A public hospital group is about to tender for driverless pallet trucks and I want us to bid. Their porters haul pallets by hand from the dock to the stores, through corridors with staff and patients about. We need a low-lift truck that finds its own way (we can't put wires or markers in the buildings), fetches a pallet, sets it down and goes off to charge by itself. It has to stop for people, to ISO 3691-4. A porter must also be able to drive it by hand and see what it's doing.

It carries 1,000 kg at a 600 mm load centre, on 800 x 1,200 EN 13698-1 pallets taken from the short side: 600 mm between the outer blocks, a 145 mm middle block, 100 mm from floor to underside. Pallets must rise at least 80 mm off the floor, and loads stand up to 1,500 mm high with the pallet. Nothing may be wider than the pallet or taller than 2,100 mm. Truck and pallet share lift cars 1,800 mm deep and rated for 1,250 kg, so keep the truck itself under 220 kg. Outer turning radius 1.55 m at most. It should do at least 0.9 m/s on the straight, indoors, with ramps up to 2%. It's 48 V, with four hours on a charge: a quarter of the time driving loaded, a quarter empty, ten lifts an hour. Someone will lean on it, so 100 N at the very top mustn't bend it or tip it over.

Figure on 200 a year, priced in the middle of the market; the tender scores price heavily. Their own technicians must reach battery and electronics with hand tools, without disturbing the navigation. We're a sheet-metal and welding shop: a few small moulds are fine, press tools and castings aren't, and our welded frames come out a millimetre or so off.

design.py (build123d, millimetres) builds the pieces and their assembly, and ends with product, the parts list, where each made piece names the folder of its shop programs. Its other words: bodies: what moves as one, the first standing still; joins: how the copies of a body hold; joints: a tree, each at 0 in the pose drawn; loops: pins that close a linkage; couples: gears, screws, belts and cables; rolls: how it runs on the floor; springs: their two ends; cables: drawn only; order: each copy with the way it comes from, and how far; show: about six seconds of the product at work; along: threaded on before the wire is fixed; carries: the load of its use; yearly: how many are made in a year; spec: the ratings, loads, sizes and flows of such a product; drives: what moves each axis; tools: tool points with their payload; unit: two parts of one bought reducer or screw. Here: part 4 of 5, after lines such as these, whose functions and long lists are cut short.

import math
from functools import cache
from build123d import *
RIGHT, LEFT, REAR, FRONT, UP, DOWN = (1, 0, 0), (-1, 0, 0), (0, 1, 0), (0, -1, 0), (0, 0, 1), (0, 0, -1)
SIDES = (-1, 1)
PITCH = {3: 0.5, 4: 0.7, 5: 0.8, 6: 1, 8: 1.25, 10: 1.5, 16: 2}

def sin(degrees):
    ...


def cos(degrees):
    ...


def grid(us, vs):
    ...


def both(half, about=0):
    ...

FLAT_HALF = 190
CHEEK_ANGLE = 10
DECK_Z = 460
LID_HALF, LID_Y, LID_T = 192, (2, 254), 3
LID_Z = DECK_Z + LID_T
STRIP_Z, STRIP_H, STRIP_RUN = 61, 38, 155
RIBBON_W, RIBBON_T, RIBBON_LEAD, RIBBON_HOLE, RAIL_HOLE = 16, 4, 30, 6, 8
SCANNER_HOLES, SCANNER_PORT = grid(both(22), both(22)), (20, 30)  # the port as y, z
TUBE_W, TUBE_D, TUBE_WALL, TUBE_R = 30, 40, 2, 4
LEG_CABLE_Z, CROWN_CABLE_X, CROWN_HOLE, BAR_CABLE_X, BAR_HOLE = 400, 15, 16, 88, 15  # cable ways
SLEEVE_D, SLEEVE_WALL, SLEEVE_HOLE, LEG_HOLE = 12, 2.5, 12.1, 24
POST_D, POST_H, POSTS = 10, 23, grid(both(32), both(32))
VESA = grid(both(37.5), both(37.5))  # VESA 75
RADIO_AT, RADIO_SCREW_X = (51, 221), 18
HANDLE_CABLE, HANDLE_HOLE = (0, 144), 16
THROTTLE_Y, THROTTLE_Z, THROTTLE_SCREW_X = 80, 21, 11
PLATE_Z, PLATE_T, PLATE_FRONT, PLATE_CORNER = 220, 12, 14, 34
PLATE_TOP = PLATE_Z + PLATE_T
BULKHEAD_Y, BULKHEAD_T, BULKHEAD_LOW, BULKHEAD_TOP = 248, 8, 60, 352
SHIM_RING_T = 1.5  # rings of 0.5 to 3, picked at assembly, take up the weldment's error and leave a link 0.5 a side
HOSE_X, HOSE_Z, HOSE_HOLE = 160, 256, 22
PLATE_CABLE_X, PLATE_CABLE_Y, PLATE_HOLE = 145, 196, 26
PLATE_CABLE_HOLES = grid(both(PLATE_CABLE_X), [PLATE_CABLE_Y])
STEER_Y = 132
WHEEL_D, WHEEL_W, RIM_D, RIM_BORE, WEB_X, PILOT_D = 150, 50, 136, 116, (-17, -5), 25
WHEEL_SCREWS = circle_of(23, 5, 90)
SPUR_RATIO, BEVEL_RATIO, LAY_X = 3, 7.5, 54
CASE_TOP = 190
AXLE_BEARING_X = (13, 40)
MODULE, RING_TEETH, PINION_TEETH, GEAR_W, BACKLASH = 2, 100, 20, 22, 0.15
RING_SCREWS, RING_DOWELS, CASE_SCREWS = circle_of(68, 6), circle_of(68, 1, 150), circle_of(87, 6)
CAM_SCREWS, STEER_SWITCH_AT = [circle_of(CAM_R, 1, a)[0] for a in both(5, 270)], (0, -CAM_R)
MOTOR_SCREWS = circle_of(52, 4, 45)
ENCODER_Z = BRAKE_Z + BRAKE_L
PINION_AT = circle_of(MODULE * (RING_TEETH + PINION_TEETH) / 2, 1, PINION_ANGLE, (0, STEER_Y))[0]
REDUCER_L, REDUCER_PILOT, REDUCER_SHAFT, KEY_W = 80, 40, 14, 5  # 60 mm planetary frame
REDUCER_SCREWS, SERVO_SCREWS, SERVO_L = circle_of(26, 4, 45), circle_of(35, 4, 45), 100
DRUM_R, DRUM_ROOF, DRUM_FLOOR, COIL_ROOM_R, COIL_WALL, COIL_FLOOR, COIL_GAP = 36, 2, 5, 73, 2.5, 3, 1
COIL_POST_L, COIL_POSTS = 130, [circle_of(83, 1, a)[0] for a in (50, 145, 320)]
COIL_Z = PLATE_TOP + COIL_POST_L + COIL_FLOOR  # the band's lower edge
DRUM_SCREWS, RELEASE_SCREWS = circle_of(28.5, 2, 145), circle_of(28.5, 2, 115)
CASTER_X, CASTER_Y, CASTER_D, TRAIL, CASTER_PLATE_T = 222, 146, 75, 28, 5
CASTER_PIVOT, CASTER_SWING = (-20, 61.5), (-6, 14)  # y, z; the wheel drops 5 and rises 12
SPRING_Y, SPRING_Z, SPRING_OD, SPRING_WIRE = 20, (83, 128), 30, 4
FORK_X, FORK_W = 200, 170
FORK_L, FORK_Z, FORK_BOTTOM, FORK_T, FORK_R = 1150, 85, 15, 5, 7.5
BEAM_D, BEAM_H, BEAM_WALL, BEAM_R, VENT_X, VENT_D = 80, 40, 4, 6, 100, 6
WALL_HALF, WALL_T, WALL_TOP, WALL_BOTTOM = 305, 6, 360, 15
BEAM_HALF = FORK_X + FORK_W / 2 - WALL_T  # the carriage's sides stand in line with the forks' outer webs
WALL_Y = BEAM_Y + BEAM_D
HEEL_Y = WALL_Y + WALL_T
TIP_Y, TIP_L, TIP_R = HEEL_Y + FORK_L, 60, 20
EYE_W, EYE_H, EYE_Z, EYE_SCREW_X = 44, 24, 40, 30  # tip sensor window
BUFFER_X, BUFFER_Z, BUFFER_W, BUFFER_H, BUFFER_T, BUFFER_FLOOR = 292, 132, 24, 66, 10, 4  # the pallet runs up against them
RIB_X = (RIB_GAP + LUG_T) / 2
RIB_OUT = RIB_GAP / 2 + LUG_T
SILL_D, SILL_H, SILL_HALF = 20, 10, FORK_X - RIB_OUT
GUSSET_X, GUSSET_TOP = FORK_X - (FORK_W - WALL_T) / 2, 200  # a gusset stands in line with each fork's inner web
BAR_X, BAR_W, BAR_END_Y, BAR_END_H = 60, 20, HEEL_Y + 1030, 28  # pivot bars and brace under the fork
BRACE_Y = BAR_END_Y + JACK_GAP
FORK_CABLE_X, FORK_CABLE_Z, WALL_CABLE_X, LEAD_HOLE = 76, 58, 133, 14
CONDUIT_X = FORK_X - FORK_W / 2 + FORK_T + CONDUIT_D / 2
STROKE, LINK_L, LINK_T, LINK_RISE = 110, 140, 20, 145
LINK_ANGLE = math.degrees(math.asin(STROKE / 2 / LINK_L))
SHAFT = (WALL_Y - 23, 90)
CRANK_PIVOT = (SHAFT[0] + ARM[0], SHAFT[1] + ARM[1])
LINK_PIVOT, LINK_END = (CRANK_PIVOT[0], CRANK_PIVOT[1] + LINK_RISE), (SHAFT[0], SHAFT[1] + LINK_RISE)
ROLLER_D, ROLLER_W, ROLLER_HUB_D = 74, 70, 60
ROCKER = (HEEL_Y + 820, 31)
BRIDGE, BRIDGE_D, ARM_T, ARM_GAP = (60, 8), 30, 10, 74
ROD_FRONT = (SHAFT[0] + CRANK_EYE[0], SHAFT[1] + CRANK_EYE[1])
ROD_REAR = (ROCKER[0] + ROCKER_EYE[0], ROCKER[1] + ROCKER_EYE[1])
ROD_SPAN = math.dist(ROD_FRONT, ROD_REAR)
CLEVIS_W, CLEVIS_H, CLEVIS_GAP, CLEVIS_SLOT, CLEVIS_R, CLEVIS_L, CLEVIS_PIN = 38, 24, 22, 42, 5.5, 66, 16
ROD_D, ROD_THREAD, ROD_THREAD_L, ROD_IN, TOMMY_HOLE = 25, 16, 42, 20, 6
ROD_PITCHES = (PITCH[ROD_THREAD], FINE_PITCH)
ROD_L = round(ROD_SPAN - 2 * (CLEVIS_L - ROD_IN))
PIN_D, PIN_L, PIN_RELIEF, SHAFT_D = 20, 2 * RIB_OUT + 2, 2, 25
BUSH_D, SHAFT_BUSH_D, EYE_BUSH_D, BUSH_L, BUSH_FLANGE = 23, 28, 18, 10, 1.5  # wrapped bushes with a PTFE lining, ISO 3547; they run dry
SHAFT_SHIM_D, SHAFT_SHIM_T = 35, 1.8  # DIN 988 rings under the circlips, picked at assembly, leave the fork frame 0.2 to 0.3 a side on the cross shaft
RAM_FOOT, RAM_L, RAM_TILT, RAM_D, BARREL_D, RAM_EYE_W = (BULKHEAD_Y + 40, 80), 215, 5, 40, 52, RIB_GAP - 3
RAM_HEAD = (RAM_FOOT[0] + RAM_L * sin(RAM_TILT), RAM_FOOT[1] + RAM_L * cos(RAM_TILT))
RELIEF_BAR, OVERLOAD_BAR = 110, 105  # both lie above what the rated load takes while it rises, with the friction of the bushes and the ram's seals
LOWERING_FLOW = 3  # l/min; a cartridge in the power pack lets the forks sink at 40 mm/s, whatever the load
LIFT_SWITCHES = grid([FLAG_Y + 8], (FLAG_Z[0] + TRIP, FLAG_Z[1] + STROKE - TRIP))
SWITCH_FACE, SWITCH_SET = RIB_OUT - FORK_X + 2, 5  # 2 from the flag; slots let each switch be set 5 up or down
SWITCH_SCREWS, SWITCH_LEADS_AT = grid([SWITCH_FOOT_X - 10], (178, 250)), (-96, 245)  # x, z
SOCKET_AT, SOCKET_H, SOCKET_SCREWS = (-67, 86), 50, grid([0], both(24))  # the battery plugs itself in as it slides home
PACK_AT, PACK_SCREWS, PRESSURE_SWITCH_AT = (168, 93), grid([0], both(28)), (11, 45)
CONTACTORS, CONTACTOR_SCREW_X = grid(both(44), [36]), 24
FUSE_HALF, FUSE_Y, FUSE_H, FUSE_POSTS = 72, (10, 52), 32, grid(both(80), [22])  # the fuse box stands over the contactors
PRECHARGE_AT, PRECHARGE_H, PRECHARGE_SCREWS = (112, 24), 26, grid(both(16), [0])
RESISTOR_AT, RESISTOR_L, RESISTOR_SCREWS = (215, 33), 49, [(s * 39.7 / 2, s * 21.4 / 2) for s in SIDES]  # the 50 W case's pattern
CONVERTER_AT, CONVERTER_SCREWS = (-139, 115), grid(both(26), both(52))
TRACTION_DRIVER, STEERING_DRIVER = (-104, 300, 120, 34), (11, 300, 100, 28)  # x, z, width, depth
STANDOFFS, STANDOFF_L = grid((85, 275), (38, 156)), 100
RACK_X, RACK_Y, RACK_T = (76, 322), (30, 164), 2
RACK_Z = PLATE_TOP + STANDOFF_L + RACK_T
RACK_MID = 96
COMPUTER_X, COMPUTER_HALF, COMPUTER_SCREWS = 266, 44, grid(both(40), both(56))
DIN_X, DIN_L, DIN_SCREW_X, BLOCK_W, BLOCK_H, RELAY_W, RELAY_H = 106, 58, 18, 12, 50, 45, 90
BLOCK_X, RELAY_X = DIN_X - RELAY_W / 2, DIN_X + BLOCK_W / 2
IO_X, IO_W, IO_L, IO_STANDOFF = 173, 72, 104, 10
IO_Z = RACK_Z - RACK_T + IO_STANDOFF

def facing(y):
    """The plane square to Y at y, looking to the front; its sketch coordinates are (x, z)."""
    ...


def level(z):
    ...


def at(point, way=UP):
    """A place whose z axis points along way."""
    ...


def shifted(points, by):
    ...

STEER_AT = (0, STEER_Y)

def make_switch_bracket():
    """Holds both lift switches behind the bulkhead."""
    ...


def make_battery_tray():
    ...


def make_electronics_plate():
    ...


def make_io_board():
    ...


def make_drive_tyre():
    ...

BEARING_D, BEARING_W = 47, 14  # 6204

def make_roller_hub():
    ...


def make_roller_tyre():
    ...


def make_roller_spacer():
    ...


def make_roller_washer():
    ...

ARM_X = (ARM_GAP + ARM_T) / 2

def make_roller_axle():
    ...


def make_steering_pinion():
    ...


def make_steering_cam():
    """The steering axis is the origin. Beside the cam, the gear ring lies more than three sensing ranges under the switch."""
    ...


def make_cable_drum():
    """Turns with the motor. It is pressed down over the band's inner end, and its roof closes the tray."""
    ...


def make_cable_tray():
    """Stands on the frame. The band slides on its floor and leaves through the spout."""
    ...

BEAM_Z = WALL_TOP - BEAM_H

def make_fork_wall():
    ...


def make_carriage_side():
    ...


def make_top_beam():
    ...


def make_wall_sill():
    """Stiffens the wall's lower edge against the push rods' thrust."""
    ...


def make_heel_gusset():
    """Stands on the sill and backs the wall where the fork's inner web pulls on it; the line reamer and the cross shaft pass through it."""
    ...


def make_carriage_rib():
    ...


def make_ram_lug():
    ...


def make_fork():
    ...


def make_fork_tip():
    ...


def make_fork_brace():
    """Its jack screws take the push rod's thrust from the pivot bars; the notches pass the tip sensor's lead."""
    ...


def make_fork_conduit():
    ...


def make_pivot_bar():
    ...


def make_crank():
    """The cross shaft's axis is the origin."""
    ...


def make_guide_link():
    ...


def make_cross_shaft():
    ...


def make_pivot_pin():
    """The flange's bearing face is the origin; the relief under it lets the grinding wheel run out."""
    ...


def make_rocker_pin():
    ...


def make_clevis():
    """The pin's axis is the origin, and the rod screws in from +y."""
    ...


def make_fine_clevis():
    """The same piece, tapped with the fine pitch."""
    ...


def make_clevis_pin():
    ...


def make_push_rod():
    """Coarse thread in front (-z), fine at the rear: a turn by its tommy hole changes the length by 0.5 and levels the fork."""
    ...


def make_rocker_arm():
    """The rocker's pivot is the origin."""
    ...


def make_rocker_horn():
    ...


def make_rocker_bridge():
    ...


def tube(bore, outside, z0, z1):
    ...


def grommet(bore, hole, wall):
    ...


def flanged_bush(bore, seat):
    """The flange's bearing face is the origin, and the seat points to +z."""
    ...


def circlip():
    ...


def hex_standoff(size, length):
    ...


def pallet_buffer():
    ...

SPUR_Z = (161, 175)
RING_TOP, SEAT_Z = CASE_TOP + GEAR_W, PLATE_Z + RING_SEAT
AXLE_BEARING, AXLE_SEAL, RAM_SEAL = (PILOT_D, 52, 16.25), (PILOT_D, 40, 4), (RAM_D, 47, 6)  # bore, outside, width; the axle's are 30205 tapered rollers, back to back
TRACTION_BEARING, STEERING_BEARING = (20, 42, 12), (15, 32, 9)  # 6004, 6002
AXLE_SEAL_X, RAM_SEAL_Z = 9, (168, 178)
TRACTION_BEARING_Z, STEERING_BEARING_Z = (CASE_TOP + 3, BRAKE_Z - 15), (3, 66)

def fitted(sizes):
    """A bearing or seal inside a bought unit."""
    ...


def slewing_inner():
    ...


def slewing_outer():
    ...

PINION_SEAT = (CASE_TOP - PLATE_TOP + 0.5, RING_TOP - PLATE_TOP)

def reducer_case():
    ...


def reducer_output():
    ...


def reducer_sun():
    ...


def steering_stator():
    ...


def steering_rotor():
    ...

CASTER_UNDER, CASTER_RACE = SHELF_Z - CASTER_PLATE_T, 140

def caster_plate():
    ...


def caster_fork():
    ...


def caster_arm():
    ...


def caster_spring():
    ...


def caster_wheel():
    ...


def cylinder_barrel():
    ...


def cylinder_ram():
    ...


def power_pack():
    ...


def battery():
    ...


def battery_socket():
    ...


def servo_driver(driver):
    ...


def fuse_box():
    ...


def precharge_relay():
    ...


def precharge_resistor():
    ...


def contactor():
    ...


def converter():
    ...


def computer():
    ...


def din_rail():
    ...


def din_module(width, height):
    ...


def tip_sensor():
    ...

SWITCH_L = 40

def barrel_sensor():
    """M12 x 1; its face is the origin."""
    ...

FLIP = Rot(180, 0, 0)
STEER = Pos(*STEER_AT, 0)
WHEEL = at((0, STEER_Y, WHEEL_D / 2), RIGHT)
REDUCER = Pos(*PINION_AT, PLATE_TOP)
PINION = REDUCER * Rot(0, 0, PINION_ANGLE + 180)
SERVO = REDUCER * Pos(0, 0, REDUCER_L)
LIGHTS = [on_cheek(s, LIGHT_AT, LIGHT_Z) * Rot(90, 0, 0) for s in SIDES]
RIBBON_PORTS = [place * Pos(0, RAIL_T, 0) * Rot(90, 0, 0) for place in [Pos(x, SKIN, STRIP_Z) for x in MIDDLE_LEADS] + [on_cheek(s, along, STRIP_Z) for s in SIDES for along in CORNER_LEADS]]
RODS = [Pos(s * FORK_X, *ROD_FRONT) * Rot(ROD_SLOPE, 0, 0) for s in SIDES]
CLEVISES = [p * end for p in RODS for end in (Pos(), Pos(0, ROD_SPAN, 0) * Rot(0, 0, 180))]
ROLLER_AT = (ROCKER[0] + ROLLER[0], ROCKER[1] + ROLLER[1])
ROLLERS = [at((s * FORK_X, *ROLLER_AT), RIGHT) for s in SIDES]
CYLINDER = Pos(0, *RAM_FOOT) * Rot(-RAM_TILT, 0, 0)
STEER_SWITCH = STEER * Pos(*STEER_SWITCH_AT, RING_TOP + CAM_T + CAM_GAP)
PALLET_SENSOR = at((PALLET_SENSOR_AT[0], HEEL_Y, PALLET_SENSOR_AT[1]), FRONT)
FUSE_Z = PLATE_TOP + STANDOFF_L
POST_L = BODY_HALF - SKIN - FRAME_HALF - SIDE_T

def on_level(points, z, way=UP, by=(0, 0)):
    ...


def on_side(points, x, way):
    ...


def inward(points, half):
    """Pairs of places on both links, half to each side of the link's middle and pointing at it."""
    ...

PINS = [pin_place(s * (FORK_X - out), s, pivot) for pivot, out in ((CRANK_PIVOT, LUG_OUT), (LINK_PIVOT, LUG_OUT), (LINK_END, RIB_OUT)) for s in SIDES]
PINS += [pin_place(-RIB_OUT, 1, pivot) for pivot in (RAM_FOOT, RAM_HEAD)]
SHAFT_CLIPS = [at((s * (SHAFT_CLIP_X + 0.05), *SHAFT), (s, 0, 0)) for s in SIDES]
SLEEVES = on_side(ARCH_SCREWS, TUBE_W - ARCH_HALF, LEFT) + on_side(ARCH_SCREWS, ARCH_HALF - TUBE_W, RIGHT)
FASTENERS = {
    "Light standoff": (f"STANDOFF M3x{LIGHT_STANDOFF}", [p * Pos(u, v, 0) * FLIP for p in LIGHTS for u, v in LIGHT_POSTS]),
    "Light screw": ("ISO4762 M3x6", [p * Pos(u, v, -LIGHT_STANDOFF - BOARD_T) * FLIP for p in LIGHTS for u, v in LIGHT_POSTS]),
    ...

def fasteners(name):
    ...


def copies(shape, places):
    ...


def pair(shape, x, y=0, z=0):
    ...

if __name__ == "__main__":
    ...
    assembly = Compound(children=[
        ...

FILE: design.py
        WHEEL * make_drive_tyre(),  # Drive tyre-1
        STEER * slewing_inner(),  # Slewing inner ring-1
        STEER * slewing_outer(),  # Slewing gear ring-1
        REDUCER * reducer_case(),  # Reducer case-1
        PINION * reducer_output(),  # Reducer output-1
        REDUCER * reducer_sun(),  # Reducer sun-1
        SERVO * steering_stator(),  # Steering stator-1
        SERVO * steering_rotor(),  # Steering rotor-1
        *copies(fitted(STEERING_BEARING), [SERVO * Pos(0, 0, z) for z in STEERING_BEARING_Z]),  # Steering bearing
        PINION * Pos(0, 0, CASE_TOP - PLATE_TOP) * make_steering_pinion(),  # Steering pinion-1
        Pos(*PINION_AT, CASE_TOP - 2) * tube(5.5, 18, 0, 2),  # Pinion washer-1
        STEER * Pos(0, 0, RING_TOP) * make_steering_cam(),  # Steering cam-1
        STEER_SWITCH * barrel_sensor(),  # Steering switch-1
        STEER * Pos(0, 0, ENCODER_Z) * make_cable_drum(),  # Cable drum-1
        STEER * Pos(0, 0, COIL_Z - COIL_FLOOR) * make_cable_tray(),  # Cable tray-1
        *copies(hex_standoff(5, COIL_POST_L), on_level(COIL_POSTS, PLATE_TOP, UP, STEER_AT)),  # Coil post
        make_switch_bracket(),  # Switch bracket-1
        *copies(barrel_sensor(), on_side(LIFT_SWITCHES, SWITCH_FACE, RIGHT)),  # Lift switch
        *pair(caster_plate(), CASTER_X, CASTER_Y),  # Caster plate
        *pair(caster_fork(), CASTER_X, CASTER_Y),  # Caster fork
        *pair(caster_arm(), CASTER_X, CASTER_Y),  # Caster arm
        *copies(caster_wheel(), [at((s * CASTER_X, CASTER_Y + TRAIL, CASTER_D / 2), RIGHT) for s in SIDES]),  # Caster wheel
        *pair(caster_spring(), CASTER_X, CASTER_Y),  # Caster spring
        Pos(0, WALL_Y, 0) * make_fork_wall(),  # Fork wall-1
        *pair(make_carriage_side(), BEAM_HALF + WALL_T / 2),  # Carriage side
        Pos(0, WALL_Y - BEAM_D / 2, BEAM_Z + BEAM_H / 2) * make_top_beam(),  # Top beam-1
        Pos(0, WALL_Y - SILL_D / 2, WALL_BOTTOM + SILL_H / 2) * make_wall_sill(),  # Wall sill-1
        *pair(make_heel_gusset(), GUSSET_X),  # Heel gusset
        *copies(make_carriage_rib(), [Pos(s * FORK_X + x, 0, 0) for s in SIDES for x in both(RIB_X)]),  # Carriage rib
        *pair(make_ram_lug(), RIB_X),  # Ram lug
        *pair(make_fork(), FORK_X, HEEL_Y),  # Fork
        *pair(make_fork_tip(), FORK_X, TIP_Y),  # Fork tip
        *pair(make_fork_brace(), FORK_X, BRACE_Y),  # Fork brace
        *pair(make_fork_conduit(), CONDUIT_X, 0, FORK_CABLE_Z),  # Fork conduit
        *pair(tip_sensor(), FORK_X, TIP_Y, EYE_Z),  # Tip sensor
        *pair(pallet_buffer(), BUFFER_X, HEEL_Y, BUFFER_Z),  # Pallet buffer
        PALLET_SENSOR * barrel_sensor(),  # Pallet sensor-1
        *copies(make_pivot_bar(), [Pos(s * FORK_X + x, 0, 0) for s in SIDES for x in both(BAR_X)]),  # Pivot bar
        *pair(make_crank(), FORK_X, *SHAFT),  # Crank
        at((0, *SHAFT), RIGHT) * Rot(0, 0, 90) * make_cross_shaft(),  # Cross shaft-1
        *copies(make_guide_link(), [Pos(s * FORK_X, *LINK_PIVOT) * Rot(-LINK_ANGLE, 0, 0) for s in SIDES]),  # Guide link
        *copies(flanged_bush(PIN_D, BUSH_D), inward([CRANK_PIVOT], LINK_T / 2) + inward([LINK_PIVOT, LINK_END], LINK_T / 2) + inward([ROCKER], ARM_GAP / 2 + ARM_T)),  # Link bush
        *copies(tube(PIN_D, 28, -BUSH_FLANGE - SHIM_RING_T, -BUSH_FLANGE), inward([CRANK_PIVOT], LINK_T / 2) + inward([LINK_PIVOT], LINK_T / 2)),  # Shim ring
        *copies(flanged_bush(SHAFT_D, SHAFT_BUSH_D), inward([SHAFT], RIB_OUT)),  # Shaft bush
        *copies(tube(CLEVIS_PIN, EYE_BUSH_D, *both(LINK_T / 2)), [p for s in SIDES for p in on_side((ROD_FRONT, ROD_REAR), s * FORK_X, RIGHT)]),  # Eye bush
        *copies(make_pivot_pin(), PINS),  # Pivot pin
        *copies(tube(SHAFT_D, SHAFT_SHIM_D, -SHAFT_SHIM_T, 0), SHAFT_CLIPS),  # Shaft shim
        *copies(circlip(), SHAFT_CLIPS),  # Shaft clip
        *copies(make_clevis(), CLEVISES[0::2]),  # Clevis
        *copies(make_fine_clevis(), CLEVISES[1::2]),  # Fine clevis
        *copies(make_clevis_pin(), [p * Location(Plane.YZ) for p in CLEVISES]),  # Clevis pin
        *copies(make_push_rod(), [p * Pos(0, ROD_SPAN / 2, 0) * Rot(-90, 0, 0) for p in RODS]),  # Push rod
        *copies(make_rocker_arm(), [Pos(s * FORK_X + x, *ROCKER) for s in SIDES for x in both(ARM_X)]),  # Rocker arm
        *pair(make_rocker_horn(), FORK_X, *ROCKER),  # Rocker horn
        *copies(make_rocker_bridge(), [at((s * FORK_X, *shifted([BRIDGE], ROCKER)[0]), RIGHT) for s in SIDES]),  # Rocker bridge
        *copies(make_rocker_pin(), [at((s * FORK_X, *ROCKER), RIGHT) * Rot(0, 0, 90) for s in SIDES]),  # Rocker pin
        *copies(make_roller_axle(), [p * Rot(0, 0, 90) for p in ROLLERS]),  # Roller axle
        *copies(make_roller_hub(), ROLLERS),  # Roller hub
        *copies(make_roller_tyre(), ROLLERS),  # Roller tyre
        *copies(make_roller_spacer(), ROLLERS),  # Roller spacer
        *copies(make_roller_washer(), [p * turn * Pos(0, 0, ROLLER_W / 2) for p in ROLLERS for turn in (FLIP, Pos())]),  # Roller washer
        *copies(tube(PIN_D, 28.6, 0, BEARING_W), [p * turn * Pos(0, 0, ROLLER_W / 2 - BEARING_W) for p in ROLLERS for turn in (FLIP, Pos())]),  # Bearing inner ring
        *copies(tube(28.7, BEARING_D, 0, BEARING_W), [p * turn * Pos(0, 0, ROLLER_W / 2 - BEARING_W) for p in ROLLERS for turn in (FLIP, Pos())]),  # Bearing outer ring
        CYLINDER * cylinder_barrel(),  # Cylinder barrel-1
        CYLINDER * cylinder_ram(),  # Cylinder ram-1
        *copies(fitted(RAM_SEAL), [CYLINDER * Pos(0, 0, z) for z in RAM_SEAL_Z]),  # Ram seal
        Pos(*PACK_AT, PLATE_TOP) * power_pack(),  # Power pack-1
        at((HOSE_X, BULKHEAD_Y + BULKHEAD_T / 2, HOSE_Z), REAR) * grommet(11, HOSE_HOLE, BULKHEAD_T),  # Hose grommet-1
        *copies(grommet(20, PLATE_HOLE, PLATE_T), on_level(PLATE_CABLE_HOLES, PLATE_Z + PLATE_T / 2)),  # Plate grommet
        Pos(*HANDLE_CABLE, DECK_Z + LID_T / 2) * grommet(10, HANDLE_HOLE, LID_T),  # Lid grommet-1
        at((SWITCH_LEADS_AT[0], BULKHEAD_Y + BULKHEAD_T / 2, SWITCH_LEADS_AT[1]), REAR) * grommet(8, LEAD_HOLE, BULKHEAD_T),  # Switch grommet-1
        Pos(0, 0, PLATE_TOP) * make_battery_tray(),  # Battery tray-1
        battery(),  # Battery-1
        Pos(*SOCKET_AT, PLATE_TOP) * battery_socket(),  # Battery socket-1
        Pos(TRACTION_DRIVER[0], BULKHEAD_Y, TRACTION_DRIVER[1]) * servo_driver(TRACTION_DRIVER),  # Traction driver-1
        Pos(STEERING_DRIVER[0], BULKHEAD_Y, STEERING_DRIVER[1]) * servo_driver(STEERING_DRIVER),  # Steering driver-1
        *copies(contactor(), on_level(CONTACTORS, PLATE_TOP)),  # Contactor
        Pos(*CONVERTER_AT, PLATE_Z) * converter(),  # Converter-1
        Pos(*PRECHARGE_AT, PLATE_TOP) * precharge_relay(),  # Precharge relay-1
        Pos(*RESISTOR_AT, PLATE_TOP) * precharge_resistor(),  # Precharge resistor-1
        *copies(hex_standoff(5, STANDOFF_L), on_level(STANDOFFS + FUSE_POSTS, PLATE_TOP)),  # Standoff
        Pos(0, 0, FUSE_Z) * fuse_box(),  # Fuse holder-1
        Pos(0, 0, RACK_Z - RACK_T) * make_electronics_plate(),  # Electronics plate-1
        Pos(COMPUTER_X, RACK_MID, RACK_Z) * computer(),  # Computer-1
        Pos(IO_X, RACK_MID, IO_Z) * make_io_board(),  # IO board-1
        Pos(DIN_X, RACK_MID, RACK_Z) * din_rail(),  # DIN rail-1
        Pos(BLOCK_X, RACK_MID, RACK_Z) * din_module(BLOCK_W, BLOCK_H),  # Terminal block-1
        Pos(RELAY_X, RACK_MID, RACK_Z) * din_module(RELAY_W, RELAY_H),  # Safety relay-1
        *fasteners("Light standoff"),  # Light standoff
        *fasteners("Light screw"),  # Light screw
        *fasteners("Bar screw"),  # Bar screw
        *fasteners("Terminal washer"),  # Terminal washer
        *fasteners("Terminal screw"),  # Terminal screw
        *fasteners("Block nut"),  # Block nut
        *fasteners("Block screw"),  # Block screw
        *fasteners("Scanner screw"),  # Scanner screw
        *fasteners("Caster screw"),  # Caster screw
        *fasteners("Reducer screw"),  # Reducer screw
        *fasteners("Servo screw"),  # Servo screw
        *fasteners("Pinion screw"),  # Pinion screw
        *fasteners("Motor screw"),  # Motor screw
        *fasteners("Case screw"),  # Case screw
        *fasteners("Cam screw"),  # Cam screw
        *fasteners("Drum washer"),  # Drum washer
        *fasteners("Drum screw"),  # Drum screw
        *fasteners("Coil screw"),  # Coil screw
        *fasteners("Ring dowel"),  # Ring dowel
        *fasteners("Ring screw"),  # Ring screw
        *fasteners("Wheel screw"),  # Wheel screw
        *fasteners("Switch nut"),  # Switch nut
        *fasteners("Bracket screw"),  # Bracket screw
        *fasteners("Pack screw"),  # Pack screw
        *fasteners("Contactor screw"),  # Contactor screw
        *fasteners("Socket screw"),  # Socket screw
        *fasteners("Relay screw"),  # Relay screw
        *fasteners("Resistor screw"),  # Resistor screw
        *fasteners("Converter screw"),  # Converter screw
        *fasteners("Driver screw"),  # Driver screw
        *fasteners("Tray screw"),  # Tray screw
        *fasteners("Battery screw"),  # Battery screw
        *fasteners("Plate screw"),  # Plate screw
        *fasteners("Computer nut"),  # Computer nut
        *fasteners("Computer screw"),  # Computer screw
        *fasteners("Board standoff"),  # Board standoff
        *fasteners("Board screw"),  # Board screw
        *fasteners("Rail nut"),  # Rail nut
        *fasteners("Rail screw"),  # Rail screw
        *fasteners("Panel screw"),  # Panel screw
        *fasteners("Lid nut"),  # Lid nut
        *fasteners("Lid screw"),  # Lid screw
        *fasteners("Door nut"),  # Door nut
        *fasteners("Door screw"),  # Door screw
        *fasteners("Fan screw"),  # Fan screw
        *fasteners("Fan nut"),  # Fan nut
        *fasteners("Shell nut"),  # Shell nut
        *fasteners("Shell screw"),  # Shell screw
        *fasteners("Side screw"),  # Side screw
        *fasteners("Arch screw"),  # Arch screw
        *fasteners("Seat nut"),  # Seat nut
        *fasteners("Seat screw"),  # Seat screw
        *fasteners("Lidar screw"),  # Lidar screw
        *fasteners("Screen screw"),  # Screen screw
        *fasteners("Clamp washer"),  # Clamp washer
        *fasteners("Clamp screw"),  # Clamp screw
        *fasteners("Cover nut"),  # Cover nut
        *fasteners("Base screw"),  # Base screw
        *fasteners("Antenna nut"),  # Antenna nut
        *fasteners("Reset nut"),  # Reset nut
        *fasteners("Control nut"),  # Control nut
        *fasteners("Camera screw"),  # Camera screw
        *fasteners("Camera nut"),  # Camera nut
        *fasteners("Radio screw"),  # Radio screw
        *fasteners("Throttle screw"),  # Throttle screw
        *fasteners("Handle screw"),  # Handle screw
        *fasteners("Fork screw"),  # Fork screw
        *fasteners("Jack screw"),  # Jack screw
        *fasteners("Jack nut"),  # Jack nut
        *fasteners("Sensor nut"),  # Sensor nut
        *fasteners("Sensor screw"),  # Sensor screw
        *fasteners("Buffer screw"),  # Buffer screw
        *fasteners("Lock screw"),  # Lock screw
        *fasteners("Bar pin"),  # Bar pin
        *fasteners("Crank pin"),  # Crank pin
        *fasteners("Axle pin"),  # Axle pin
        *fasteners("Keeper pin"),  # Keeper pin
        *fasteners("Rod nut"),  # Rod nut
        *fasteners("Fine rod nut"),  # Fine rod nut
        *fasteners("Plate gland"),  # Plate gland
        *fasteners("Bulkhead gland"),  # Bulkhead gland
        *fasteners("Wall gland"),  # Wall gland
    ])


def named(name, *numbers):
    return [f"{name}-{k}" for k in numbers]


def every(name, count=None):
    return named(name, *range(1, (count or len(FASTENERS[name][1])) + 1))


def made(name, material, finish, **more):
    return {name: {"folder": name.lower().replace(" ", "_"), "material": material, "finish": finish, **more}}


def unit(description, *parts):
    """A bought unit; each part is (name, finish, grams) or (name, finish, grams, threads)."""
    return {p[0]: {"bought": description, "finish": p[1], "grams": p[2], **({"threads": p[3]} if len(p) > 3 else {})} for p in parts}


def threads(size, plane, points, depth, male=False, pitch=None):
    return [{"male": male, "d": size, "pitch": pitch or PITCH[size], "from": list(plane.from_local_coords((u, v, 0))), "to": list(plane.from_local_coords((u, v, depth)))} for u, v in points]


def put(names, way=None, travel=40, **more):
    return {"put": [names] if isinstance(names, str) else names, **({"from": list(way), "travel": travel} if way else {}), **more}


def group(name, *steps):
    return {"group": name, "steps": [s for step in steps for s in (step if isinstance(step, list) else [step])]}

def along(names, places, travel, sign=1):
    """Steps for copies that each come along the z axis of their place."""
    ways = {}
    for name, place in zip(names, places):
        ways.setdefault(tuple(round(sign * c, 4) + 0.0 for c in place.z_axis.direction), []).append(name)
    return [put(some, way, travel) for way, some in ways.items()]


def fit(name, *numbers, travel=40, sign=1):
    places = FASTENERS[name][1]
    numbers = numbers or range(1, len(places) + 1)
    return along(named(name, *numbers), [places[k - 1] for k in numbers], travel, sign)


def joined(how, first, *others):
    return [[first, other, how] for other in others]


def hinge(name, on, moves, point, axis=RIGHT, **more):
    return {"name": name, "type": "hinge", "on": on, "moves": moves, "at": list(point), "axis": list(axis), **more}


HANDS = [("left", -1, 1), ("right", 1, 2)]  # name, side, number of the copy
two = lambda name, k: named(name, 2 * k - 1, 2 * k)
four = lambda name, k, first=0: named(name, *range(first + 4 * k - 3, first + 4 * k + 1))
CENTRE = [(0, 0)]
S235, S355, DC01, ALU = "mild steel S235", "structural steel S355", "steel DC01", "aluminium 6061-T6"
WHITE, BLACK, GREY, SLATE, ZINC = "#e9e8e0 paint", "#15151a paint", "#9a9da3 paint", "#2f3844 paint", "zinc steel"
BLACK_PLASTIC, TYRE = "#141417 plastic", "#c8641e plastic"
PANEL_THREAD, BUTTON_THREAD = threads(22, level(0), CENTRE, -12, True, 1), threads(12, level(0), CENTRE, -10, True, 1)
BARREL_THREAD = threads(12, level(0), CENTRE, SWITCH_L - 6, True, 1)

PIECES = {}
for entry in [
    *[made(name, S235, BLACK) for name in ("Drive plate", "Bulkhead", "Side plate", "Frame rib", "Crank lug", "Link lug", "Caster shelf", "Base frame", "Rail bracket", "Bumper rail", "Slot shield")],
    made("Foot lug", S355, BLACK),
    *[made(name, "rubber EPDM", "black rubber") for name in ("Middle strip", "Corner strip")],
    made("Lens", "PC", "#4a3cff plastic"),
    *[made(name, "FR4", "green plastic") for name in ("Light board", "IO board")],
    made("Charge block", "acetal (POM)", BLACK_PLASTIC),
    made("Charge bar", "brass C360", "nickel"),
    *[made(name, DC01, WHITE) for name in ("Shell", "Deck", "Rear panel", "Lid", "Battery door")],
    *[made(name, "galvanised steel DX51D", ZINC) for name in ("Battery tray", "Electronics plate", "Leg shim", "Switch bracket")],
    *[made(name, "ABS", BLACK_PLASTIC) for name in ("Antenna base", "Handle")],
    made("Handle hood", "aluminium 5052-H32", "aluminium"),
    *[made(name, S235, WHITE) for name in ("Arch", "Arch sleeve", "Crossbar", "Saddle", "Guard foot")],
    made("Lidar guard", S355, WHITE),
    made("Lidar seat", ALU, WHITE),
    *[made(name, ALU, "aluminium") for name in ("Lidar post", "Clamp half", "Screen plate")],
    *[made(name, S355, "phosphated steel") for name in ("Wheel hub", "Roller hub")],
    *[made(name, "TPU", TYRE) for name in ("Drive tyre", "Roller tyre")],
    made("Steering pinion", "alloy steel 42CrMo4", "blackened steel"),
    made("Steering cam", S235, ZINC),
    *[made(name, "PA12", "#d8d8d4 plastic") for name in ("Cable drum", "Cable tray")],
    *[made(name, S355, SLATE) for name in ("Fork wall", "Carriage side", "Top beam", "Wall sill", "Heel gusset", "Carriage rib", "Ram lug", "Pivot bar", "Guide link", "Rocker arm", "Rocker horn", "Rocker bridge")],
    made("Crank", "structural steel S690QL", SLATE),
    *[made(name, S355, GREY) for name in ("Fork", "Fork brace")],
    made("Fork conduit", S235, GREY),
    made("Fork tip", S355, "#55585e paint"),
    *[made(name, "alloy steel 42CrMo4", "blackened steel") for name in ("Cross shaft", "Pivot pin", "Clevis pin", "Rocker pin", "Roller axle")],
    *[made(name, "free-cutting steel 11SMnPb30", ZINC) for name in ("Roller spacer", "Roller washer")],
    *[made(name, "steel C45", "blackened steel", threads=threads(ROD_THREAD, facing(CLEVIS_L), CENTRE, CLEVIS_L - CLEVIS_SLOT, pitch=pitch)) for name, pitch in zip(("Clevis", "Fine clevis"), ROD_PITCHES)],
    made("Push rod", "steel C45", ZINC, threads=[t for s, pitch in zip(SIDES, ROD_PITCHES) for t in threads(ROD_THREAD, level(s * ROD_L / 2), CENTRE, -s * (ROD_THREAD_L - 4), True, pitch)]),
    unit("vertical wheel drive gearbox, spur and bevel, 22.5:1, 46 Nm, 500 kg wheel load, axle in two 30205 tapered roller bearings",
         ("Gearbox case", "#3d4a57 paint", 6200, threads(8, level(CASE_TOP), CASE_SCREWS, -13) + threads(5, level(CASE_TOP), MOTOR_SCREWS, -11)),
         ("Gearbox input", "steel", 70), ("Gearbox layshaft", "steel", 600), ("Gearbox axle", "steel", 1300, threads(8, level(WEB_X[1]), WHEEL_SCREWS, 11)), ("Axle bearing", "steel", 150), ("Axle seal", "black rubber", 6)),
    unit("servo motor 48 V 750 W 3000 rpm 2.4 Nm with spring-applied brake 24 V 5 Nm, hand release and a keyed sin/cos safety encoder, PL d",
         ("Traction stator", BLACK, 2160), ("Traction bearing", "steel", 70), ("Traction rotor", "steel", 900), ("Traction brake", "steel", 800, threads(4, level(ENCODER_Z), DRUM_SCREWS, -9)), ("Traction encoder", BLACK_PLASTIC, 100)),
    unit("four-point slewing bearing with external gear, module 2, 100 teeth, sealed",
         ("Slewing inner ring", "steel", 1650, threads(8, level(SEAT_Z), RING_SCREWS, -18)), ("Slewing gear ring", "steel", 2000, threads(4, level(RING_TOP), CAM_SCREWS, -9))),
    unit("planetary reducer 60 mm, 40:1, 30 Nm",
         ("Reducer case", "aluminium", 750, threads(5, level(0), REDUCER_SCREWS, 10) + threads(5, level(REDUCER_L), SERVO_SCREWS, -11)),
         ("Reducer output", "steel", 300, threads(5, level(PINION_SEAT[0]), CENTRE, 13)), ("Reducer sun", "steel", 90)),
    unit("servo motor 48 V 200 W 3000 rpm 0.64 Nm with absolute encoder", ("Steering stator", BLACK, 690), ("Steering bearing", "steel", 30), ("Steering rotor", "steel", 250)),
    unit("sprung swivel caster 75 mm on a swing arm, polyurethane, 150 kg; spring 4 x 30, free length 55, 30 N/mm: 250 N at the wheel",
         ("Caster plate", ZINC, 480), ("Caster fork", ZINC, 620), ("Caster arm", ZINC, 290), ("Caster wheel", BLACK_PLASTIC, 260), ("Caster spring", "blackened steel", 55)),
    unit("single-acting hydraulic cylinder 40 x 110, 160 bar, eyes with PTFE-lined bushes", ("Cylinder barrel", BLACK, 1400), ("Cylinder ram", "chrome", 1800), ("Ram seal", "#2a6fb8 plastic", 4)),
    unit(f"hydraulic power pack 48 V 500 W, 1.5 l/min, with check and 24 V lowering valves, a pressure-compensated lowering-flow valve of {LOWERING_FLOW} l/min, a relief valve sealed at {RELIEF_BAR} bar and a pressure switch set to {OVERLOAD_BAR} bar",
         ("Power pack", "#b9bcc0 paint", 4800, threads(8, level(0), PACK_SCREWS, 16))),
    unit("battery pack LiFePO4 48 V 23 Ah, 50 A, 100 A for 10 s, with protection board, thermistor, CAN and a key input for its discharge switch", ("Battery", "#1f4f9a paint", 11000)),
    unit("floating blind-mate battery socket 100 A with charge and signal contacts", ("Battery socket", BLACK_PLASTIC, 90)),
    unit("servo driver 48 V 20 A, 60 A peak, with 24 V logic supply, safe torque off and a sin/cos input", ("Traction driver", BLACK, 550)),
    unit("servo driver 48 V 6 A, 18 A peak, with 24 V logic supply and safe torque off", ("Steering driver", BLACK, 350)),
    unit("DC contactor 48 V 100 A, 24 V coil, with mirror contact", ("Contactor", BLACK_PLASTIC, 200)),
    unit("sealed DC relay 60 V 10 A, 24 V coil, with mounting flange", ("Precharge relay", BLACK_PLASTIC, 30)),
    unit("precharge resistor 100 ohm 50 W in an aluminium case", ("Precharge resistor", "aluminium", 32)),
    unit("DC-DC converter 48 V to 24 V 150 W, fused input", ("Converter", "aluminium", 400)),
    unit("fanless navigation computer 24 V 25 W with CAN and Ethernet", ("Computer", "#44474d paint", 800)),
    unit("DIN rail 35 x 7.5", ("DIN rail", ZINC, 18)),
    unit("covered fuse box 58 V with bolt-down fuses of 70 A, 25 A, 20 A, 20 A, 7.5 A and 2 A, and a negative busbar", ("Fuse holder", BLACK_PLASTIC, 320)),
    unit("clip-on distribution terminal block, two poles, 24 A", ("Terminal block", "#d8d8d4 plastic", 35)),
    unit("clip-on programmable two-channel safety relay 24 V 4 W, with a sin/cos speed monitor that passes the signal on, CAN, four outputs of 2 A, four signal outputs of 0.1 A and two pairs of force-guided contacts", ("Safety relay", "#e6c619 plastic", 260)),
    unit("safety laser scanner 24 V 4 W, 275 degrees, 3 m protective field, switched field sets, IEC 61496 type 3", ("Safety scanner", BLACK_PLASTIC, 670, threads(5, level(0), SCANNER_HOLES, 9))),
    unit("latching plug and socket, 24 poles and two Ethernet pairs", ("Lid plug", BLACK_PLASTIC, 45)),
    unit("fan 80 x 15, 24 V 2 W", ("Fan", BLACK_PLASTIC, 60)),
    unit("80 mm fan guard with filter", ("Fan guard", BLACK_PLASTIC, 25)),
    unit("80 mm wire finger guard", ("Wire guard", "chrome", 18)),
    unit("10.4 inch touchscreen 24 V 15 W, VESA 75", ("Screen", BLACK_PLASTIC, 1800, threads(4, facing(0), VESA, 8)), ("Screen glass", "#232b38 plastic", 130)),
    unit("16-line lidar 24 V 12 W", ("Lidar base", "#5a6066 paint", 600, threads(5, level(0), POSTS, 11)), ("Lidar hood", "#1d2633 plastic", 350)),
    unit("dual-band whip antenna with bulkhead socket", ("Antenna", BLACK_PLASTIC, 45, threads(8, level(0), CENTRE, -11, True))),
    unit("Wi-Fi client 24 V 3 W", ("Radio", "aluminium", 60, threads(3, level(0), grid(both(RADIO_SCREW_X), [0]), 7))),
    unit("depth camera 24 V 3 W", ("Pallet camera", "aluminium", 70)),
    unit("latching palm emergency stop button 22 mm, two NC contacts", ("Palm button", BLACK_PLASTIC, 60, PANEL_THREAD)),
    unit("key switch 22 mm", ("Key switch", "chrome", 60, PANEL_THREAD)),
    unit("panel nut M22 x 1", ("Panel nut", BLACK_PLASTIC, 2, threads(22, level(0), CENTRE, 4, pitch=1))),
    unit("push button 12 mm", ("Reset button", BLACK_PLASTIC, 10, BUTTON_THREAD)),
    unit("hold-to-run push button 12 mm, two contacts", ("Enable button", BLACK_PLASTIC, 10, BUTTON_THREAD)),
    unit("two-axis thumb stick 12 mm, Hall type, sprung to centre", ("Thumb stick", BLACK_PLASTIC, 12, BUTTON_THREAD)),
    unit("butterfly thumb throttle, Hall type, sprung to centre, with CAN and inputs for a thumb stick",
         ("Throttle case", BLACK_PLASTIC, 45, threads(3, level(0), grid(both(THROTTLE_SCREW_X), [0]), 7)), ("Thumb wheels", BLACK_PLASTIC, 35)),
    unit("photoelectric safety distance sensor 24 V, M8 socket", ("Tip sensor", BLACK_PLASTIC, 45, threads(4, facing(-FORK_T), grid(both(EYE_SCREW_X), [0]), 7))),
    unit("inductive safety switch M12, 24 V, 2 mm range, for flush mounting, two outputs, PL d", ("Steering switch", "chrome", 25, BARREL_THREAD)),
    unit("inductive proximity switch M12, 24 V, 4 mm range, for flush mounting", ("Lift switch", "chrome", 25, BARREL_THREAD)),
    unit("photoelectric sensor M12, 24 V, with background suppression at 25 mm", ("Pallet sensor", "chrome", 25, BARREL_THREAD)),
    unit("ribbon switch 370 mm", ("Middle ribbon", "#e6c619 plastic", 30)),
    unit("ribbon switch 145 mm", ("Corner ribbon", "#e6c619 plastic", 12)),
    unit("brass spacer 5.3 x 9 x 12", ("Terminal sleeve", "brass", 4)),
    unit("insulated ring lug M5 for 4 mm2", ("Ring lug", "#e6c619 plastic", 2)),
    unit("rubber buffer 24 x 66 x 10 on a steel back", ("Pallet buffer", "black rubber", 45)),
    unit("flanged PTFE-lined wrapped bush 20 x 23 x 11.5, ISO 3547", ("Link bush", "steel", 12)),
    unit("flanged PTFE-lined wrapped bush 25 x 28 x 11.5, ISO 3547", ("Shaft bush", "steel", 15)),
    unit("PTFE-lined wrapped bush 16 x 18 x 20, ISO 3547", ("Eye bush", "steel", 8)),
    unit("DIN 988 shim ring 20 x 28 x 1.5", ("Shim ring", "steel", 4)),
    unit(f"DIN 988 shim ring {SHAFT_D} x {SHAFT_SHIM_D} x {SHAFT_SHIM_T}", ("Shaft shim", "steel", 7)),
    unit("hexagon standoff M4 x 32, male and female", ("Hood post", ZINC, 10, threads(4, level(0), CENTRE, -8, True) + threads(4, level(POST_L), CENTRE, -12))),
    unit("hexagon standoff M5 x 100, male and female", ("Standoff", ZINC, 42, threads(5, level(0), CENTRE, -8, True) + threads(5, level(STANDOFF_L), CENTRE, -12))),
    unit("hexagon standoff M5 x 130, male and female", ("Coil post", ZINC, 55, threads(5, level(0), CENTRE, -8, True) + threads(5, level(COIL_POST_L), CENTRE, -12))),
    unit("DIN 440 washer M5", ("Pinion washer", ZINC, 4)),
    {"Shaft clip": {"bought": "DIN 471 circlip 25 x 1.2", "finish": "blackened steel", "material": "spring steel", "flexible": True}},
    {name: {"bought": "BEARING 6204"} for name in ("Bearing inner ring", "Bearing outer ring")},
    {name: {"bought": standard} for name, (standard, _) in FASTENERS.items()},
    {name: {"bought": f"{FASTENERS[name][0]} slotted spring pin", "finish": "blackened steel", "material": "spring steel"} for name in ("Crank pin", "Axle pin", "Keeper pin", "Bar pin")},
    {name: {"bought": f"rubber grommet for a hole of {hole} in a wall of {wall}", "finish": "black rubber", "material": "rubber NBR"}
     for name, hole, wall in (("Hose grommet", HOSE_HOLE, BULKHEAD_T), ("Plate grommet", PLATE_HOLE, PLATE_T), ("Lid grommet", HANDLE_HOLE, LID_T), ("Switch grommet", LEAD_HOLE, BULKHEAD_T),
                              ("Leg grommet", LEG_HOLE, TUBE_WALL))},
    {name: {"bought": f"push-in rubber cable bush for a hole of {hole}", "finish": "black rubber", "material": "rubber NBR"} for name, hole in (("Cable bush", BAR_HOLE), ("Ribbon bush", RAIL_HOLE))},
]:
    PIECES.update(entry)

# Every pin of the lift is locked in its lugs, so only the lined bushes run on it
BODIES = {
    "frame": ["Drive plate-1"],
    "steered unit": ["Gearbox case-1", *every("Axle bearing", 2), "Axle seal-1", *every("Traction bearing", 2), "Traction stator-1", "Traction brake-1", "Traction encoder-1", "Slewing gear ring-1", *every("Motor screw"), *every("Case screw"),
                     "Steering cam-1", *every("Cam screw"), "Cable drum-1", *every("Drum washer"), *every("Drum screw")],
    "drive wheel": ["Gearbox axle-1", "Wheel hub-1", "Drive tyre-1", *every("Wheel screw")],
    "layshaft": ["Gearbox layshaft-1"],
    "traction rotor": ["Traction rotor-1", "Gearbox input-1"],
    "steering pinion": ["Steering pinion-1", "Reducer output-1", "Pinion washer-1", "Pinion screw-1"],
    "steering rotor": ["Steering rotor-1", "Reducer sun-1"],
    "thumb wheels": ["Thumb wheels-1"],
    "barrel": ["Cylinder barrel-1", *every("Ram seal", 2)],
    "ram": ["Cylinder ram-1"],
    "cranks": [*every("Crank", 2), "Cross shaft-1", *every("Crank pin"), *every("Shaft shim", 2), *every("Shaft clip", 2), *every("Link bush", 4), *every("Shim ring", 4), *named("Eye bush", 1, 3)],
    "fork frame": ["Fork wall-1", "Top beam-1", "Wall sill-1", *[c for name in ("Carriage side", "Heel gusset", "Ram lug", "Fork", "Fork tip", "Fork brace", "Fork conduit", "Tip sensor", "Pallet buffer", "Rocker pin", "Bar pin", "Wall gland") for c in every(name, 2)],
                   *[c for name in ("Carriage rib", "Pivot bar", "Shaft bush") for c in every(name, 4)], *every("Fork screw"), *every("Sensor screw"), *every("Buffer screw"),
                   *every("Jack screw"), *every("Jack nut"), "Pallet sensor-1", "Sensor nut-1",
                   *named("Pivot pin", 5, 6, 8), *named("Lock screw", 5, 6, 8)],
}
JOINTS = [
    hinge("steering", "frame", "steered unit", (*STEER_AT, RING_TOP - GEAR_W / 2), UP, range=[-90, 90]),
    hinge("traction", "steered unit", "drive wheel", (AXLE_BEARING_X[1], STEER_Y, WHEEL_D / 2)),
    hinge("layshaft", "steered unit", "layshaft", (LAY_X, STEER_Y, SPUR_Z[0]), UP),
    hinge("traction rotor", "steered unit", "traction rotor", (*STEER_AT, CASE_TOP + 10), UP),
    hinge("steering pinion", "frame", "steering pinion", (*PINION_AT, PLATE_TOP), UP),
    hinge("steering rotor", "frame", "steering rotor", (*PINION_AT, PLATE_TOP + REDUCER_L + 5), UP),
    hinge("throttle", "frame", "thumb wheels", (0, THROTTLE_Y, LID_Z + THROTTLE_Z), range=[-30, 30], holds_by="hand"),  # a spring inside the unit centres it
    hinge("cylinder foot", "frame", "barrel", (0, *RAM_FOOT)),
    {"name": "lift", "type": "slide", "on": "barrel", "moves": "ram", "at": list((CYLINDER * Pos(0, 0, 170)).position), "axis": list(CYLINDER.z_axis.direction), "range": [0, STROKE]},
    hinge("cranks", "frame", "cranks", (FORK_X, *CRANK_PIVOT)),
    hinge("cross shaft", "cranks", "fork frame", (FORK_X, *SHAFT)),
]
LOOPS = [{"between": ["ram", "fork frame"], "at": [0, *RAM_HEAD], "axis": RIGHT}]
SPRINGS, WHEELS = [], [["traction", "Drive tyre-1"]]
JOINS = [
    *joined("weld", "Drive plate-1", "Bulkhead-1", *every("Side plate", 2), *every("Frame rib", 2), *every("Crank lug", 2), *every("Link lug", 4), *every("Rail bracket", 2)),
    *joined("weld", "Bulkhead-1", *every("Side plate", 2), *every("Frame rib", 2), *every("Crank lug", 2), *every("Link lug", 4), *every("Foot lug", 2)),
    *joined("weld", "Bumper rail-1", "Base frame-1", *every("Caster shelf", 2), *every("Rail bracket", 2)),
    *joined("weld", "Base frame-1", *every("Side plate", 2), *every("Rail bracket", 2), *every("Slot shield", 2)),
    *joined("weld", "Shell-1", "Deck-1"),
    *joined("weld", "Arch-1", "Crossbar-1", "Saddle-1", *every("Arch sleeve", len(SLEEVES))),
    *joined("weld", "Saddle-1", "Lidar guard-1", *every("Guard foot", 2)),
    *joined("weld", "Lidar guard-1", *every("Guard foot", 2)),
    *joined("weld", "Fork wall-1", "Top beam-1", *every("Carriage side", 2), *every("Heel gusset", 2), *every("Carriage rib", 4), *every("Ram lug", 2), *every("Fork", 2)),
    *joined("weld", "Top beam-1", *every("Carriage side", 2), *every("Carriage rib", 4), *every("Ram lug", 2)),
    *joined("weld", "Wall sill-1", "Fork wall-1", *named("Carriage rib", 2, 3), *every("Heel gusset", 2)),
    *joined("glue", "Bumper rail-1", "Middle strip-1", *every("Corner strip", 2), *every("Lens", 2)),
    *joined("glue", "Middle strip-1", "Middle ribbon-1"),
    *joined("press", "Bumper rail-1", *every("Light standoff"), *every("Shell nut"), *every("Block nut"), *every("Ribbon bush", len(RIBBON_PORTS))),
    *joined("press", "Electronics plate-1", *every("Board standoff"), *every("Rail nut"), *every("Computer nut")),
    *joined("press", "Lid-1", *every("Cover nut")),
    *joined("press", "Saddle-1", *every("Seat nut")),
    *joined("press", "Crossbar-1", "Cable bush-1"),
    *joined("press", "Deck-1", *named("Lid nut", 1, 2)),
    *joined("press", "Rear panel-1", *named("Lid nut", 3, 4)),
    *joined("press", "Shell-1", *every("Door nut")),
    *joined("press", "Slewing inner ring-1", *every("Ring dowel")),
    *joined("clamp", "DIN rail-1", "Terminal block-1", "Safety relay-1"),
    *joined("overmould", "Drive tyre-1", "Wheel hub-1"),
    *joined("press", "Cross shaft-1", *every("Crank pin")),
    *[[f"Shaft bush-{k}", f"Carriage rib-{k}", "press"] for k in range(1, 5)],
]
for hand, s, k in HANDS:
    x, caster = s * FORK_X, s * CASTER_X
    arms, bushes, clevises = two("Rocker arm", k), named("Link bush", 11 + 2 * k, 12 + 2 * k), [f"Clevis-{k}", f"Fine clevis-{k}"]
    BODIES.update({
        f"{hand} link": [f"Guide link-{k}", *four("Link bush", k, 4), *two("Shim ring", k + 2)],
        f"{hand} rod": [f"Push rod-{k}", *clevises, *two("Clevis pin", k), *two("Keeper pin", k), f"Rod nut-{k}", f"Fine rod nut-{k}"],
        f"{hand} rocker": [*arms, *bushes, f"Rocker horn-{k}", f"Rocker bridge-{k}", f"Eye bush-{2 * k}", f"Roller axle-{k}", f"Roller spacer-{k}", *two("Roller washer", k), *two("Axle pin", k), *two("Bearing inner ring", k)],
        f"{hand} roller": [f"Roller hub-{k}", f"Roller tyre-{k}", *two("Bearing outer ring", k)],
        f"{hand} caster fork": [f"Caster fork-{k}", f"Caster spring-{k}"],
        f"{hand} caster arm": [f"Caster arm-{k}"],
        f"{hand} caster wheel": [f"Caster wheel-{k}"],
    })
    JOINTS += [
        hinge(f"{hand} link", "frame", f"{hand} link", (x, *LINK_PIVOT)),
        hinge(f"{hand} rod", "cranks", f"{hand} rod", (x, *ROD_FRONT)),
        hinge(f"{hand} rocker", "fork frame", f"{hand} rocker", (x, *ROCKER)),
        hinge(f"{hand} roller", f"{hand} rocker", f"{hand} roller", (x, *ROLLER_AT)),
        hinge(f"{hand} swivel", "frame", f"{hand} caster fork", (caster, CASTER_Y, CASTER_RACE), UP),
        hinge(f"{hand} caster spring", f"{hand} caster fork", f"{hand} caster arm", (caster, CASTER_Y + CASTER_PIVOT[0], CASTER_PIVOT[1]), range=list(CASTER_SWING)),
        hinge(f"{hand} caster wheel", f"{hand} caster arm", f"{hand} caster wheel", (caster, CASTER_Y + TRAIL, CASTER_D / 2)),
    ]
    LOOPS += [{"between": [f"{hand} link", "fork frame"], "at": [x, *LINK_END], "axis": RIGHT}, {"between": [f"{hand} rod", f"{hand} rocker"], "at": [x, *ROD_REAR], "axis": RIGHT}]
    SPRINGS += [{"copy": f"Caster spring-{k}", "from": [f"{hand} caster arm", [caster, CASTER_Y + SPRING_Y, SPRING_Z[0]]], "to": [f"{hand} caster fork", [caster, CASTER_Y + SPRING_Y, SPRING_Z[1]]]}]
    WHEELS += [[f"{hand} roller", f"Roller tyre-{k}"], [f"{hand} caster wheel", f"Caster wheel-{k}"]]
    JOINS += [
        *joined("weld", f"Caster shelf-{k}", f"Frame rib-{k}", f"Crank lug-{k}", f"Side plate-{k}"),
        *joined("glue", f"Corner strip-{k}", f"Corner ribbon-{k}"),
        *joined("press", f"Pivot bar-{2 * k}", f"Bar pin-{k}"),
        *joined("weld", f"Fork-{k}", f"Fork tip-{k}", f"Fork brace-{k}", f"Fork conduit-{k}"),
        *joined("weld", f"Rocker bridge-{k}", f"Rocker horn-{k}", *arms),
        *joined("press", f"Crank-{k}", *two("Link bush", k), f"Eye bush-{2 * k - 1}", f"Crank pin-{k}"),
        *joined("press", f"Guide link-{k}", *four("Link bush", k, 4)),
        *joined("press", f"Rocker horn-{k}", f"Eye bush-{2 * k}"),
        *joined("press", f"Roller hub-{k}", *two("Bearing outer ring", k)),
        *joined("overmould", f"Roller tyre-{k}", f"Roller hub-{k}"),
        *[[a, b, "press"] for a, b in zip(arms * 2 + clevises, bushes + two("Axle pin", k) + two("Keeper pin", k))],
    ]


def linkage(hand, k):
    """Crank, rod, rocker and roller of one fork, built on the bench."""
    a, b = 2 * k - 1, 2 * k
    return [
        group(f"{hand} roller", put(f"Roller hub-{k}"), put(f"Roller tyre-{k}", in_place="poured"),
              put([f"Bearing outer ring-{a}", f"Bearing inner ring-{a}"], LEFT), put(f"Roller spacer-{k}", RIGHT, 70),
              put([f"Bearing outer ring-{b}", f"Bearing inner ring-{b}"], RIGHT), put(f"Roller washer-{a}", LEFT), put(f"Roller washer-{b}", RIGHT)),
        group(f"{hand} rocker", put(f"Rocker bridge-{k}"), put(f"Rocker horn-{k}", RIGHT, 60), put(f"Rocker arm-{a}", LEFT), put(f"Rocker arm-{b}", RIGHT),
              put(f"Eye bush-{b}", RIGHT, 80), put(f"Link bush-{12 + a}", LEFT), put(f"Link bush-{12 + b}", RIGHT),
              put(f"@{hand} roller", REAR, 80), put(f"Roller axle-{k}", RIGHT, 110), fit("Axle pin", a, b, travel=50)),
        group(f"{hand} crank", put(f"Crank-{k}"), put(f"Eye bush-{a}", RIGHT), put(f"Link bush-{a}", LEFT), put(f"Link bush-{b}", RIGHT), put(f"Shim ring-{a}", LEFT), put(f"Shim ring-{b}", RIGHT)),
        group(f"{hand} linkage", put(f"Push rod-{k}"), put(f"Rod nut-{k}", FRONT, 50), put(f"Fine rod nut-{k}", REAR, 50), put(f"Clevis-{k}", FRONT), put(f"Fine clevis-{k}", REAR),
              put(f"@{hand} crank", FRONT, 80), put(f"@{hand} rocker", REAR, 80), put(two("Clevis pin", k), RIGHT, 80), fit("Keeper pin", a, b),
              put(f"Rocker pin-{k}", RIGHT, 160), put(f"Pivot bar-{a}", LEFT), put(f"Pivot bar-{b}", RIGHT), fit("Bar pin", k)),
        group(f"{hand} link", put(f"Guide link-{k}"), put(named("Link bush", 4 * k + 1, 4 * k + 3), LEFT), put(named("Link bush", 4 * k + 2, 4 * k + 4), RIGHT),
              put(f"Shim ring-{4 + a}", LEFT), put(f"Shim ring-{4 + b}", RIGHT)),
    ]


def pinned(clear, *numbers):
    """Each pin is brought in along clear, pushed home from the middle of the truck and locked."""
    return [put(f"Pivot pin-{k}", path=[list(PINS[k - 1].z_axis.direction * -(PIN_L + 4)), clear]) for k in numbers] + fit("Lock screw", *numbers, travel=15)


def outward(s):
    return s * sin(CHEEK_ANGLE), -cos(CHEEK_ANGLE), 0


ORDER = group(
    "truck",
    put("Drive plate-1"), put("Bulkhead-1", REAR), put(every("Frame rib", 2), DOWN), put(every("Crank lug", 2), DOWN), put(every("Link lug", 4), UP), put(every("Foot lug", 2), REAR),
    put("Side plate-1", LEFT), put("Side plate-2", RIGHT), put(every("Caster shelf", 2), FRONT, 180), put(every("Rail bracket", 2), DOWN), put("Base frame-1", DOWN), put(every("Slot shield", 2), FRONT, 60),
    group("rail", put("Bumper rail-1"), fit("Light standoff", sign=-1), fit("Shell nut"), fit("Block nut")), put("@rail", FRONT, 70),
    along(every("Ribbon bush", len(RIBBON_PORTS)), RIBBON_PORTS, 15, -1), fit("Plate gland"), fit("Bulkhead gland"), put(every("Plate grommet", 2), UP), put("Switch grommet-1", REAR, 20),
    put("Converter-1", path=[[0, 0, -30], [0, 47, 0], [0, 0, -170]]), fit("Converter screw"),
    group("rear panel", put("Rear panel-1"), fit("Lid nut", 3, 4), put("Key switch-1", LEFT, 50), put("Panel nut-1", RIGHT, 50)), put("@rear panel", REAR, 50), fit("Panel screw"),
    group("lift switches", put("Switch bracket-1"), put(every("Lift switch", 2), RIGHT, 25), fit("Switch nut", 2, 3, 4, 5, travel=30)), put("@lift switches", REAR), fit("Bracket screw"),
    *[step for hand, _, k in HANDS for step in linkage(hand, k)],
    group("fork frame", put("Fork wall-1"), put("Top beam-1", FRONT), put(every("Carriage rib", 4), FRONT, 90), put(every("Ram lug", 2), FRONT, 90), put("Wall sill-1", FRONT, 60), put(every("Heel gusset", 2), FRONT, 90),
          put("Carriage side-1", LEFT), put("Carriage side-2", RIGHT), put(every("Fork", 2), REAR), put(every("Fork brace", 2), DOWN, 70), put(every("Fork conduit", 2), DOWN, 70), put(every("Fork tip", 2), DOWN, 70),
          [put(f"Shaft bush-{k}", path=[[12 * way, 0, 0], [0, -80, 0]]) for k, way in zip(range(1, 5), SIDES * 2)],
          fit("Wall gland", travel=15), put(every("Tip sensor", 2), path=[[0, -10, 0], [0, 0, -60]]), fit("Sensor screw"), put(every("Pallet buffer", 2), REAR), fit("Buffer screw"),
          put("Pallet sensor-1", FRONT, 15), fit("Sensor nut"),
          put("@left linkage", DOWN, 170), put("@right linkage", DOWN, 170), fit("Fork screw"), fit("Jack screw", travel=25), fit("Jack nut", travel=15), put("Cross shaft-1", RIGHT, 570), fit("Crank pin", travel=60),
          put("Shaft shim-1", LEFT, 10), put("Shaft shim-2", RIGHT, 10), put("Shaft clip-1", LEFT, 10), put("Shaft clip-2", RIGHT, 10), put("@left link", FRONT, 90), put("@right link", FRONT, 90), pinned([0, -90, 0], 5, 6)),
    put("Hose grommet-1", REAR, 20), put(["Cylinder barrel-1", "Cylinder ram-1", *every("Ram seal", 2)], REAR, 60), pinned([0, 60, 0], 7), put("@fork frame", REAR, 130), pinned([0, -40, -140], 1, 2), pinned([0, 0, 70], 3, 4), pinned([0, 0, -300], 8),
    [put(f"Light board-{k}", path=[[-20 * c for c in outward(s)], [0, 45, 0], [90 * s, 0, 0]]) for _, s, k in HANDS], fit("Light screw", travel=12), along(every("Lens", 2), LIGHTS, 20),
    group("middle edge", put("Middle strip-1"), put("Middle ribbon-1", RIGHT, 2 * FLAT_HALF + 10)), put("@middle edge", FRONT),
    [step for hand, s, k in HANDS for step in (group(f"{hand} edge", put(f"Corner strip-{k}"), put(f"Corner ribbon-{k}", (s * cos(CHEEK_ANGLE), sin(CHEEK_ANGLE), 0), STRIP_RUN + 10)), put(f"@{hand} edge", outward(s)))],
    group("charge contacts", put("Charge block-1"), put(every("Charge bar", 2), FRONT), fit("Bar screw"), put(every("Terminal sleeve", 2), REAR), put(every("Ring lug", 2), REAR), fit("Terminal washer"), fit("Terminal screw")),
    put("@charge contacts", FRONT, 60), fit("Block screw"),
    [put(f"{name} driver-1", path=[[0, -20, 0], [0, 0, 210]]) for name in ("Traction", "Steering")], fit("Driver screw"),
    put(["Reducer case-1", "Reducer output-1", "Reducer sun-1"], UP, 170), fit("Reducer screw"), put(["Steering stator-1", "Steering rotor-1", *every("Steering bearing", 2)], UP, 80), fit("Servo screw", travel=110),
    group("wheel", put("Wheel hub-1"), put("Drive tyre-1", in_place="poured")),
    group("slewing bearing", put(["Slewing inner ring-1", "Slewing gear ring-1"]), fit("Ring dowel")),  # the inner ring lies on the anvil, so the balls take none of the force
    group("drive unit", put(["Gearbox case-1", "Gearbox input-1", "Gearbox layshaft-1", "Gearbox axle-1", "Axle seal-1", *every("Axle bearing", 2)]),
          put("@slewing bearing", UP, 50), fit("Case screw"), put("Steering cam-1", UP), fit("Cam screw"),
          put(["Traction stator-1", "Traction rotor-1", "Traction brake-1", "Traction encoder-1", *every("Traction bearing", 2)], UP, 80), fit("Motor screw", travel=60), put("@wheel", LEFT, 130), fit("Wheel screw")),
    put("@drive unit", DOWN, 390), fit("Ring screw"), put("Steering pinion-1", DOWN, 60), put("Pinion washer-1", DOWN), fit("Pinion screw"),
    put("Steering switch-1", UP), fit("Switch nut", 1, travel=30), put("Precharge relay-1", UP, 130), fit("Relay screw"), put("Precharge resistor-1", UP, 130), fit("Resistor screw"),
